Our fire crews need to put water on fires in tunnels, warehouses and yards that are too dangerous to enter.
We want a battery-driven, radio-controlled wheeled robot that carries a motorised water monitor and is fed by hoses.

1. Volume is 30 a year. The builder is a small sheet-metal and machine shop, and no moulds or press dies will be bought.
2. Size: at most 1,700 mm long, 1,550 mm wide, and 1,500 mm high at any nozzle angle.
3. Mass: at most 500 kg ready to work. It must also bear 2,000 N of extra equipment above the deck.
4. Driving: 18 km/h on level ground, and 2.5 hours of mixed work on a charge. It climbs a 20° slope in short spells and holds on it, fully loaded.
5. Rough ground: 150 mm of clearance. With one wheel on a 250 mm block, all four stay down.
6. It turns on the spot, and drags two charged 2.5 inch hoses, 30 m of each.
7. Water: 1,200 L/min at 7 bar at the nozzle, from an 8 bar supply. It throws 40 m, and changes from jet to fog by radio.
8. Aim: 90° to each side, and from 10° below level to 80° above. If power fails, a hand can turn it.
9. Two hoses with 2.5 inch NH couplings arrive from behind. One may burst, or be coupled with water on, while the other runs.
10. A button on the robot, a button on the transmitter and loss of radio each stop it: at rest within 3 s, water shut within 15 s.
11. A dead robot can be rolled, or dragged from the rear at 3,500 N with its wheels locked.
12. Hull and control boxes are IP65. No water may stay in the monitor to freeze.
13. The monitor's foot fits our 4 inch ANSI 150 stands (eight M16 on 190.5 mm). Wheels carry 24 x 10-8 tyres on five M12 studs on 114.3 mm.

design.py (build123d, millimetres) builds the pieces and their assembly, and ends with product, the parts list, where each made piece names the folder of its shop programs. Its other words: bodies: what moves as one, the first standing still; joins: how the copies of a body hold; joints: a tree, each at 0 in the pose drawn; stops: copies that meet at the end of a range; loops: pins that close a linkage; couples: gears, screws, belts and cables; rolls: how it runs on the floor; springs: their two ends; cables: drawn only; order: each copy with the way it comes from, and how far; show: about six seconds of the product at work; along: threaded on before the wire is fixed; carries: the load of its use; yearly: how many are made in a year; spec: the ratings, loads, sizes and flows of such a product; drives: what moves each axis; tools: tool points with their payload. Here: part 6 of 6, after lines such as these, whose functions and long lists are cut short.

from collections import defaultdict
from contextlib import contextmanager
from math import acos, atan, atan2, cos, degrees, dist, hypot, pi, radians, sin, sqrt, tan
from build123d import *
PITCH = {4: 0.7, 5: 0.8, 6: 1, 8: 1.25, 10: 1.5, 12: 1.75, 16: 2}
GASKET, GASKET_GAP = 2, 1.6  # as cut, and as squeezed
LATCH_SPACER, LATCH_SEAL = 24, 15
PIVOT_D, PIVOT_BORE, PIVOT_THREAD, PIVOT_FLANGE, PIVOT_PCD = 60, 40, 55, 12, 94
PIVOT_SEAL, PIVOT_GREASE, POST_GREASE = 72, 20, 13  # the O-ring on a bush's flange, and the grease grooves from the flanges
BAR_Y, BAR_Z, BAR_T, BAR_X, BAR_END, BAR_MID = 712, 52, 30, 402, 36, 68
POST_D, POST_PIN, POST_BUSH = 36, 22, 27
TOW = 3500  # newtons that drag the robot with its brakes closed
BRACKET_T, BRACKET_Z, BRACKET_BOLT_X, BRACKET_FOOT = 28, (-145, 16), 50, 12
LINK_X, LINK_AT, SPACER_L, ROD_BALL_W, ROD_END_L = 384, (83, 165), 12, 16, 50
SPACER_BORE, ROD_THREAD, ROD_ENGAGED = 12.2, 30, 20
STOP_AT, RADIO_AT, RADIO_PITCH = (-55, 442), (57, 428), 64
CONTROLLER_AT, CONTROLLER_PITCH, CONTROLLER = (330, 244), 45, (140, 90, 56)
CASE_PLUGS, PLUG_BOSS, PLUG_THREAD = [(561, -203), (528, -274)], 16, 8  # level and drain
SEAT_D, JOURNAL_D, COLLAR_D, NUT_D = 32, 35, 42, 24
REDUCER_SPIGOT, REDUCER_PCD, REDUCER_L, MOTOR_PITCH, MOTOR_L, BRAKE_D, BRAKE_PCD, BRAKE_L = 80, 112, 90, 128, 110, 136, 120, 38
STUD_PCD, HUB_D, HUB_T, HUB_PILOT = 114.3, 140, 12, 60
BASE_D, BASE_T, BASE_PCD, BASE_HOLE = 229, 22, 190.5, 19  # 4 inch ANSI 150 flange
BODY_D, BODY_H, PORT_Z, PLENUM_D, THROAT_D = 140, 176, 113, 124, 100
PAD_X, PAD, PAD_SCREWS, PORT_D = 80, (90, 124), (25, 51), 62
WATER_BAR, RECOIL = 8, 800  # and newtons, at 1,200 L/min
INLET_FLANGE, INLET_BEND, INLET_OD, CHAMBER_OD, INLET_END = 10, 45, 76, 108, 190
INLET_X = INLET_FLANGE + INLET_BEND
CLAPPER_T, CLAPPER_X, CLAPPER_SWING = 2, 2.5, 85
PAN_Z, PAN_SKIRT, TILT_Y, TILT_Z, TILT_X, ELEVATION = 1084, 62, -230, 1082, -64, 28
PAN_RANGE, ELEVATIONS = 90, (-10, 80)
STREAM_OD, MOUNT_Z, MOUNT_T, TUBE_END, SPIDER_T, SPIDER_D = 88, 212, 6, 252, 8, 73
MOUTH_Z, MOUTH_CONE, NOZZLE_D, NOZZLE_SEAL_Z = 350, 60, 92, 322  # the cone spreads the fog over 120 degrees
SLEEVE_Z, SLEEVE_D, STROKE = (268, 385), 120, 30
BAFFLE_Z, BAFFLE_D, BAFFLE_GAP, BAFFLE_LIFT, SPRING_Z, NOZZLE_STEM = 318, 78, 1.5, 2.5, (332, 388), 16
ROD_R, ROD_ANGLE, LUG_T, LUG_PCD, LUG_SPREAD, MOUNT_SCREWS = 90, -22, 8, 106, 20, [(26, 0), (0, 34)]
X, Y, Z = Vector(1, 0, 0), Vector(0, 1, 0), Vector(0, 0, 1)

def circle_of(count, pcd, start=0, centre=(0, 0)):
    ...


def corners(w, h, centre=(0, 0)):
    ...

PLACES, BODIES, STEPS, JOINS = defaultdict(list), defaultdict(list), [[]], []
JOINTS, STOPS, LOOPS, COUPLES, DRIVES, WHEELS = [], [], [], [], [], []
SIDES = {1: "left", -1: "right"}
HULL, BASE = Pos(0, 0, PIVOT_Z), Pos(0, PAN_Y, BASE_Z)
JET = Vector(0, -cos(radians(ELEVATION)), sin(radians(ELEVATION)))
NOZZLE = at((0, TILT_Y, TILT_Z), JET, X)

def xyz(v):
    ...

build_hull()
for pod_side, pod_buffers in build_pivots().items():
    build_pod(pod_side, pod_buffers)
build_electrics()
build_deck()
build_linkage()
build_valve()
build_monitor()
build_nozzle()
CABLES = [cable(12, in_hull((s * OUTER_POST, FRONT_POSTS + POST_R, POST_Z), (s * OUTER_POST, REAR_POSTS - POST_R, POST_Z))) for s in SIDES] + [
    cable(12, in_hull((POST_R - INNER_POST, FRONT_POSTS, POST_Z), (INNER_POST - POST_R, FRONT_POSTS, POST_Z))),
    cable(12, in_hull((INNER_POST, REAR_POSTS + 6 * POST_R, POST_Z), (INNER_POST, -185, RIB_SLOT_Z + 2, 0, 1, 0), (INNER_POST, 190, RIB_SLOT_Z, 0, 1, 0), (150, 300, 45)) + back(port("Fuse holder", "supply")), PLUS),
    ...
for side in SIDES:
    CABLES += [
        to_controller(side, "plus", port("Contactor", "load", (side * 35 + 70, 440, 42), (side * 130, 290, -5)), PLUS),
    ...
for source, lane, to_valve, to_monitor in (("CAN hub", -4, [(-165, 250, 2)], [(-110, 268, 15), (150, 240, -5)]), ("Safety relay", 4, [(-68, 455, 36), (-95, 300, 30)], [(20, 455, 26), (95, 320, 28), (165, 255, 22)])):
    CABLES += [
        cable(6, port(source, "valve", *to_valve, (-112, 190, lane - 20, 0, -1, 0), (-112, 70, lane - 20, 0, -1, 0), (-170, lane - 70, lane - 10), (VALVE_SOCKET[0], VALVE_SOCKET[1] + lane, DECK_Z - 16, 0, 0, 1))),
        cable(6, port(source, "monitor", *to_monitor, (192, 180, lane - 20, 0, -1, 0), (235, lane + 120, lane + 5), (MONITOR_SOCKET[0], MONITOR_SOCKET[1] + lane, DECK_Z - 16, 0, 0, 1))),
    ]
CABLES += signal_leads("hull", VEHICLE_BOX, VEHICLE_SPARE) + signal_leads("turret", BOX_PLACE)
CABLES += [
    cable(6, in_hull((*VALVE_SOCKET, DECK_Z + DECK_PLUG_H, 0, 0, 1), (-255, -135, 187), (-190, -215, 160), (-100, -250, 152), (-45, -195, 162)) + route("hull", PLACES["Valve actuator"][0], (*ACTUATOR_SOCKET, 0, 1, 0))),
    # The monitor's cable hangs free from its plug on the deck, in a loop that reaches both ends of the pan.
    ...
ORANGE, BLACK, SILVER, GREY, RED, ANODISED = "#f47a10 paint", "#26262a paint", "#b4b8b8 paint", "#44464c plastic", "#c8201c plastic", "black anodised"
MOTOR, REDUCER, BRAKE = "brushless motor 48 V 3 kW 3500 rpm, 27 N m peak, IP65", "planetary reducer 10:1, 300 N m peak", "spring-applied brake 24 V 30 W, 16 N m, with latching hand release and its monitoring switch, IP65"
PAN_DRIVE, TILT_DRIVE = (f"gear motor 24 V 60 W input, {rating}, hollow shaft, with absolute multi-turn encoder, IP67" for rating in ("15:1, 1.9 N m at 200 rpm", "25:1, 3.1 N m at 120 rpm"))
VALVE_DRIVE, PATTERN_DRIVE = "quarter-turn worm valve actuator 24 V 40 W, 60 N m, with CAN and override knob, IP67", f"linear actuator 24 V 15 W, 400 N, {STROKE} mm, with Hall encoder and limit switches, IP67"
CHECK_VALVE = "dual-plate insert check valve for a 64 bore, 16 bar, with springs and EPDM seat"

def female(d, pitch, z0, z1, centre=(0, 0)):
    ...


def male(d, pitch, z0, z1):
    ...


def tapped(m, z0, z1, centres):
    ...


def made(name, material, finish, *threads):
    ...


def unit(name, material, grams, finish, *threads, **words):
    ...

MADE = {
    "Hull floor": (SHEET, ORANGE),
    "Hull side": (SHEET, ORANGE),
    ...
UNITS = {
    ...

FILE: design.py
    "Reducer": unit(REDUCER, "aluminium", 2800, "aluminium", *tapped(8, 0, 17, circle_of(4, REDUCER_PCD)), *tapped(8, REDUCER_L, REDUCER_L - 14, corners(MOTOR_PITCH, MOTOR_PITCH))),
    "Reducer output": unit(REDUCER, "steel", 1800, "steel"),
    "Reducer input": unit(REDUCER, "steel", 400, "steel"),
    "Brake": unit(BRAKE, "steel", 2400, "zinc steel", *tapped(4, BRAKE_L, BRAKE_L - 10, circle_of(2, 54))),
    "Brake disc": unit(BRAKE, "aluminium", 220, "aluminium"),
    "Brake release": unit(BRAKE, "steel", 230, "zinc steel"),
    "Encoder": unit("magnetic shaft-end encoder 5 V, 1024 lines, IP67", "aluminium", 60, "black plastic"),
    "Motor controller": unit("brushless motor controller 48 V 200 A with CAN, brake output, enable and interlock inputs, IP67", "aluminium", 1200, "aluminium", *tapped(6, 0, 12, circle_of(2, CONTROLLER_PITCH))),
    "Drive sprocket": unit("double sprocket for two 10B-1 chains, 15 teeth, hardened C45, bored 32 with keyway", "steel", 700, "steel"),
    "Wheel sprocket": unit("sprocket 10B-1, 33 teeth, hardened C45, bored 32 with two keyways", "steel", 1440, "steel"),
    "Chain": unit("roller chain 10B-1, 82 links, riveted endless", "steel", 1200, "blackened steel"),
    "Case seal": unit("O-ring 800 x 3", "rubber NBR", 22, "black rubber"),
    "Bearing 6207 inner ring": unit("ball bearing 6207-2RS", "steel", 100, "steel"),
    "Bearing 6207 outer ring": unit("ball bearing 6207-2RS", "steel", 190, "steel"),
    "Axle seal": unit("double-lip shaft seal 50 x 72 x 8", "rubber NBR", 25, "black rubber"),
    "Sprocket key": unit("parallel key DIN 6885 B 10 x 8 x 40", "steel", 25, "steel"),
    "Hub key": unit("parallel key DIN 6885 A 10 x 8 x 50", "steel", 30, "steel"),
    "Wheel key": unit("parallel key DIN 6885 A 5 x 5 x 14", "stainless steel", 3, "stainless steel"),
    "Race ball": unit("bearing ball 8 mm, polyamide-imide", "PAI", 0.4, "#8a7a30 plastic"),
    "Race plug": unit("hexagon set screw with dog point DIN 561 M12 x 20", "stainless steel", 30, "stainless steel", male(12, PITCH[12], 0, -14)),
    "Grease nipple": unit("grease nipple DIN 71412 A M6", "stainless steel", 3, "stainless steel", male(6, PITCH[6], 0, -5.5)),
    "Worm seal": unit("shaft seal 10 x 18 x 4", "rubber NBR", 2, "black rubber"),
    "Circlip": unit("circlip DIN 471 32 x 1.5", "spring steel", 4, "blackened steel", flexible=True),
    "Pivot locknut": unit("self-locking nut KMK 11, M55 x 2", "steel", 180, "steel", female(PIVOT_THREAD, 2, 0, 13)),
    "Hub nut": unit("self-locking thin nut M24 x 1.5", "steel", 60, "zinc steel", female(NUT_D, 1.5, 0, 12)),
    "Buffer": unit("rubber buffer 40 x 20, 70 Shore, with M8 x 23 stud", "rubber NR", 55, "black rubber", male(8, 1.25, 0, -23)),
    "Oil plug": unit("screw plug M10 with bonded seal", "steel", 10, "zinc steel", male(10, 1.5, 0, -PLUG_THREAD)),
    "Lid spacer": unit("spacer 6.6 x 12 x 4", "aluminium", 1, "aluminium"),
    "Latch spacer": unit("spacer 8.4 x 24 x 7", "aluminium", 7, "aluminium"),
    "Deck spacer": unit("spacer 5.5 x 10 x 2", "aluminium", 0.3, "aluminium"),
    "Lever washer": unit("large washer ISO 7093, 6.4 x 18 x 1.6", "stainless steel", 3, "stainless steel"),
    "Slot grommet": unit("oval grommet for a 110 x 26 slot in 3 mm sheet", "rubber EPDM", 8, "black rubber"),
    "Window grommet": unit("grommet for a 130 hole in 3 mm sheet", "rubber EPDM", 15, "black rubber"),
    "Hose gasket": unit("swivel gasket for 2.5 inch NH, 82 x 65 x 4.8", "rubber EPDM", 10, "black rubber"),
    "Check valve": unit(CHECK_VALVE, "stainless steel", 210, "stainless steel"),
    "Clapper": unit(CHECK_VALVE, "stainless steel", 20, "stainless steel"),
    "Strainer": unit("conical inlet strainer for a 2.5 inch coupling, 3 mm slots", "stainless steel", 30, "black"),
    "Guide ring": unit("scarf-cut guide strip 1.5 x 6.3 for a 92 bore", "PTFE", 6, "#6a5a40 plastic", flexible=True),
    "Rod end": unit("rod end M12, female", "steel", 90, "zinc steel", {"male": False, "d": 12, "pitch": 1.75, "from": [ROD_END_L, 0, 0], "to": [ROD_END_L - ROD_ENGAGED - 4, 0, 0]}),
    "Rod end ball": unit("rod end M12, female", "steel", 25, "steel"),
    "Clinch nut M8": unit("self-clinching nut M8", "steel", 4, "zinc steel", female(8, 1.25, 5.5, -0.9)),
    "Star knob": unit("star knob with M6 x 14 stud", "PA6", 12, "black plastic", male(6, 1, 0, -14)),
    "Lid latch": unit("slotted lid fastener with O-ring groove and stainless M8 x 20 stud", "PA6", 30, "black plastic", male(8, 1.25, 0, -20)),
    "Lid screw": unit("slotted thumb screw M6 x 14, head 18 x 9", "stainless steel", 20, "stainless steel", male(6, 1, 0, -14)),
    "Breather": unit("breather vent M20 x 1.5", "PA6", 10, "black plastic", male(20, 1.5, 0, -14)),
    "Box vent": unit("membrane vent M12 x 1.5, IP67", "PA6", 4, "black plastic", male(12, 1.5, 0, -10)),
    "Gland plug": unit("blanking plug M12 x 1.5 with seal, IP68", "PA6", 2, "black plastic", male(12, 1.5, 0, -8)),
    "Hull vent": unit("bulkhead vent M12 x 1.5 with membrane, flame arrester and 6 mm hose barb, IP67", "PA6", 6, "black plastic", male(12, 1.5, 0, -14)),
    "Hull drain": unit("one-way umbrella drain plug for an 8 hole in 3 mm sheet", "silicone", 0.6, "black rubber"),
    "Deck socket": unit("keyed panel socket M20 x 1.5, five poles, 10 A, IP67", "PA6", 20, "black plastic", male(20, 1.5, 0, -16), male(16, 1, 3, 13)),
    "Deck plug": unit("keyed cable plug with M16 x 1 ring, five poles, 10 A, IP67", "PA6", 20, "black plastic", female(16, 1, 4, 13)),
    "Pivot insert left": unit("slit sealing grommet for a 40 bore, five cables", "rubber EPDM", 25, "black rubber"),
    "Pivot insert right": unit("slit sealing grommet for a 40 bore, six cables", "rubber EPDM", 25, "black rubber"),
    "Drain valve": unit("automatic drain valve M16 with seal, 16 bar", "PA6", 25, "black plastic", male(16, 2, 0, -12)),
    "Contactor": unit("sealed contactor 48 V 250 A with precharge, feedback contact and terminal boots, 24 V coil", "PA6", 450, "black plastic"),
    "Fuse holder": unit("covered fuse holder with 200 A 58 V fuse", "PA6", 180, "black plastic"),
    "Fuse block": unit("sealed fuse block with two 30 A 58 V fuses", "PA6", 70, "black plastic"),
    "Branch fuses": unit("sealed fuse block with 7.5 A, 3 A and 2 A blade fuses, 32 V", "PA6", 90, "black plastic"),
    "Charging socket": unit("charging socket 48 V 30 A with cap, IP67", "PA6", 60, "black plastic"),
    "Converter": unit("converter 48 V to 24 V 20 A with two fused outputs, IP67", "aluminium", 900, "aluminium"),
    "Safety relay": unit("two-channel safety relay 24 V with five 10 A contacts, three off at once, one after 2 s and one after 15 s, IP67", "PA6", 400, "yellow plastic"),
    "CAN hub": unit("CAN and 24 V distribution box with seven M12 sockets and a 60 ohm split termination, IP67", "PA6", 180, "black plastic"),
    "Return bar": unit("covered busbar 250 A with five booted studs", "PA6", 200, "black plastic"),
    "Radio receiver": unit("safety radio receiver 2.4 GHz 24 V with two-channel wireless stop contacts, built-in aerial, charge gauge, CAN and base gasket, IP67", "ABS", 250, "black plastic", *tapped(4, 0, 11, circle_of(2, RADIO_PITCH))),
    "Isolator": unit("sealed battery isolator switch 48 V 300 A with terminal boots, IP67", "PA6", 280, "black plastic"),
    "Isolator knob": unit("sealed battery isolator switch 48 V 300 A with terminal boots, IP67", "PA6", 30, RED),
    "Stop button": unit("emergency stop switch 22 mm, latching, two channels, 24 V 6 A, IP67", "PA6", 40, "black plastic", male(22, 1, 0, -14)),
    "Stop button head": unit("emergency stop switch 22 mm, latching, two channels, 24 V 6 A, IP67", "PA6", 15, RED),
    "Stop button nut": unit("panel nut M22 x 1", "PA6", 3, "black plastic", female(22, 1, 0, 6)),
    "Keypad": unit("self-adhesive membrane keypad, six keys", "PET", 15, "white plastic"),
    "Grip": unit("ribbed handle grip for a 16 mm bar", "rubber", 60, "black rubber"),
    "Pan gearmotor": unit(PAN_DRIVE, "aluminium", 1200, BLACK),
    "Pan gearmotor output": unit(PAN_DRIVE, "steel", 90, "steel"),
    "Tilt gearmotor": unit(TILT_DRIVE, "aluminium", 1200, BLACK),
    "Tilt gearmotor output": unit(TILT_DRIVE, "steel", 90, "steel"),
    "Valve actuator": unit(VALVE_DRIVE, "aluminium", 3000, BLACK),
    "Valve actuator output": unit(VALVE_DRIVE, "stainless steel", 100, "stainless steel"),

    "Pattern actuator": unit(PATTERN_DRIVE, "aluminium", 800, "grey paint", *tapped(6, 0, -12, MOUNT_SCREWS)),
    "Pattern rod": unit(PATTERN_DRIVE, "stainless steel", 60, "stainless steel", male(8, 1.25, SLEEVE_Z[0] - LUG_T - MOUNT_Z, SLEEVE_Z[0] - LUG_T - MOUNT_Z + 19)),
}
STANDARD = {
    "Bearing 6201 inner ring": "BEARING 6201",
    "Bearing 6201 outer ring": "BEARING 6201",
    "Shoe pin": "ISO2338 8x55",
    "Gland": "GLAND M12",
    "Gland nut": "ISO4035 M12x1.5",
    "Breather nut": "ISO4035 M20x1.5",
    "Socket nut": "ISO4035 M20x1.5",
    "Hub washer": "ISO7089 M24",
    "Washer M10": "ISO7089 M10",
    "Washer M12": "ISO7089 M12",
    "Sealing washer": "NYLON M5",
    "Sealing washer M6": "NYLON M6",
    "Jam nut": "ISO4035 M12",
    "Nut M10": "ISO4032 M10",
    "Lock nut M5": "ISO7040 M5",
    "Lock nut M8": "ISO7040 M8",
    "Lock nut M12": "ISO7040 M12",
    "Lock nut M16": "ISO7040 M16",
    "Clinch nut M6": "CLINCH M6",
    "Rivet 5x6": "RIVET 5x6",
    "Rivet 5x8": "RIVET 5x8",
    "Skin screw": "TAPPING 4.8x13",
    "Long skin screw": "TAPPING 4.8x16",
    "Box screw": "TAPPING 3.5x16",
    "Board screw": "TAPPING 2.9x9.5",
    "Pivot seal": f"ORING {PIVOT_SEAL}x3",
    "Post seal": f"ORING {POST_PIN}x2",
    "Latch seal": f"ORING {LATCH_SEAL}x2",
    "Swivel seal": "ORING 79x3",
    "Gate stem seal": "ORING 10.5x2",
    "Branch seal": "ORING 45x3",
    "Stem seal": "ORING 16.5x2",
    "Neck seal": "ORING 95x3",
    "Water seal": "ORING 75x3",
    "Dust seal": "ORING 106x3",
    "Spider seal": "ORING 69.5x2",
    "Sleeve seal": "ORING 87x3",
}
SCREWS = {"Cap screw": "ISO4762", "Button screw": "ISO7380", "Set screw": "ISO4026", "Bolt": "ISO4017"}
STANDARD |= {name: name.replace(kind, norm) for name in PLACES for kind, norm in SCREWS.items() if name.startswith(kind)}
CLAPPERS = {name: {f"{name} clapper {k}": CLAPPER_SWING for k in (1, 2)} for name in SIDES.values()}

product = {
    "name": "Firefighting robot with water monitor",
    "yearly": 30,
    "pieces": {
        **{name: made(name, *row) for name, row in MADE.items()},
        **UNITS,
        **{name: {"bought": size, **({"finish": ORANGE} if "Rivet" in name else {"finish": "stainless steel"} if "screw" in name else {})} for name, size in STANDARD.items()},
    },
    "bodies": dict(BODIES),
    "joins": JOINS,
    "joints": JOINTS,
    "stops": STOPS,
    "loops": LOOPS,
    "couples": COUPLES,
    "drives": DRIVES,
    "rolls": {"along": [0, -1, 0], "wheels": WHEELS},
    "springs": [{"copy": "Baffle spring-1", "from": ["baffle", xyz(NOZZLE * Pos(0, 0, SPRING_Z[0]))], "to": ["nozzle", xyz(NOZZLE * Pos(0, 0, SPRING_Z[1]))]}],
    "tools": [{"on": "Nozzle barrel-1", "at": xyz(NOZZLE * Pos(0, 0, MOUTH_Z)), "payload_kg": 2}],  # the water in the nozzle
    "cables": CABLES,
    "order": STEPS[0],
    "show": [
        {"move": {"roll": 500, "valve": 90}, "seconds": 1.5},
        {"move": {"pan": 50, "tilt": 20}, "seconds": 1.2},
        {"move": {"valve": 0, "baffle": BAFFLE_LIFT, **CLAPPERS["left"], **CLAPPERS["right"]}, "seconds": 0.6},
        {"move": {"pan": -PAN_RANGE, "tilt": ELEVATIONS[0] - ELEVATION, "pattern": STROKE}, "seconds": 2.4},
        {"move": {"pan": 0, "tilt": ELEVATIONS[0] - ELEVATION}, "seconds": 1.4},
        {"move": {"pan": 0, "tilt": 0, "pattern": 0}, "seconds": 1},
    ],
    "carries": [{"on": ["Monitor plate-1"], "newtons": 2000}],
    "spec": {
        "size": [1398, 1520, 1364],
        "grams": 360000,  # an estimate
        "volts": 48,
        "ip": 65,  # of the hull and the controller boxes; the pods shed spray and drain, and each unit in them is sealed
        "run_hours": 2.5,
        "mates": [["Valve body-1", f"PCD {BASE_PCD}"], ["Wheel hub-1", f"PCD {STUD_PCD}"]],
        "loads": [{"in": "Valve body-1", "bar": WATER_BAR}, {"on": "Nozzle barrel-1", "newtons": RECOIL, "way": xyz(-JET)}, {"on": "Crossbar post-1", "newtons": TOW, "way": xyz(Y), "at": xyz(HULL * Pos(0, BAR_Y, BRACKET_Z[0] + 2 * BRACKET_T))}],
        "flows": [
            {
                "of": "water",
                "bar": WATER_BAR,
                "in": xyz(BASE * Pos(PAD_X + GASKET_GAP + INLET_X + 18, INLET_END + 42, PORT_Z + 18)),
                "out": xyz(NOZZLE * Pos(NOZZLE_D / 2 - 5, 0, MOUTH_Z + 25)),
                "open": {"valve": 0, "baffle": BAFFLE_LIFT, **CLAPPERS["left"]},
                "shut": {"valve": 90, "baffle": BAFFLE_LIFT, **CLAPPERS["left"]},
            }
        ],
    },
}
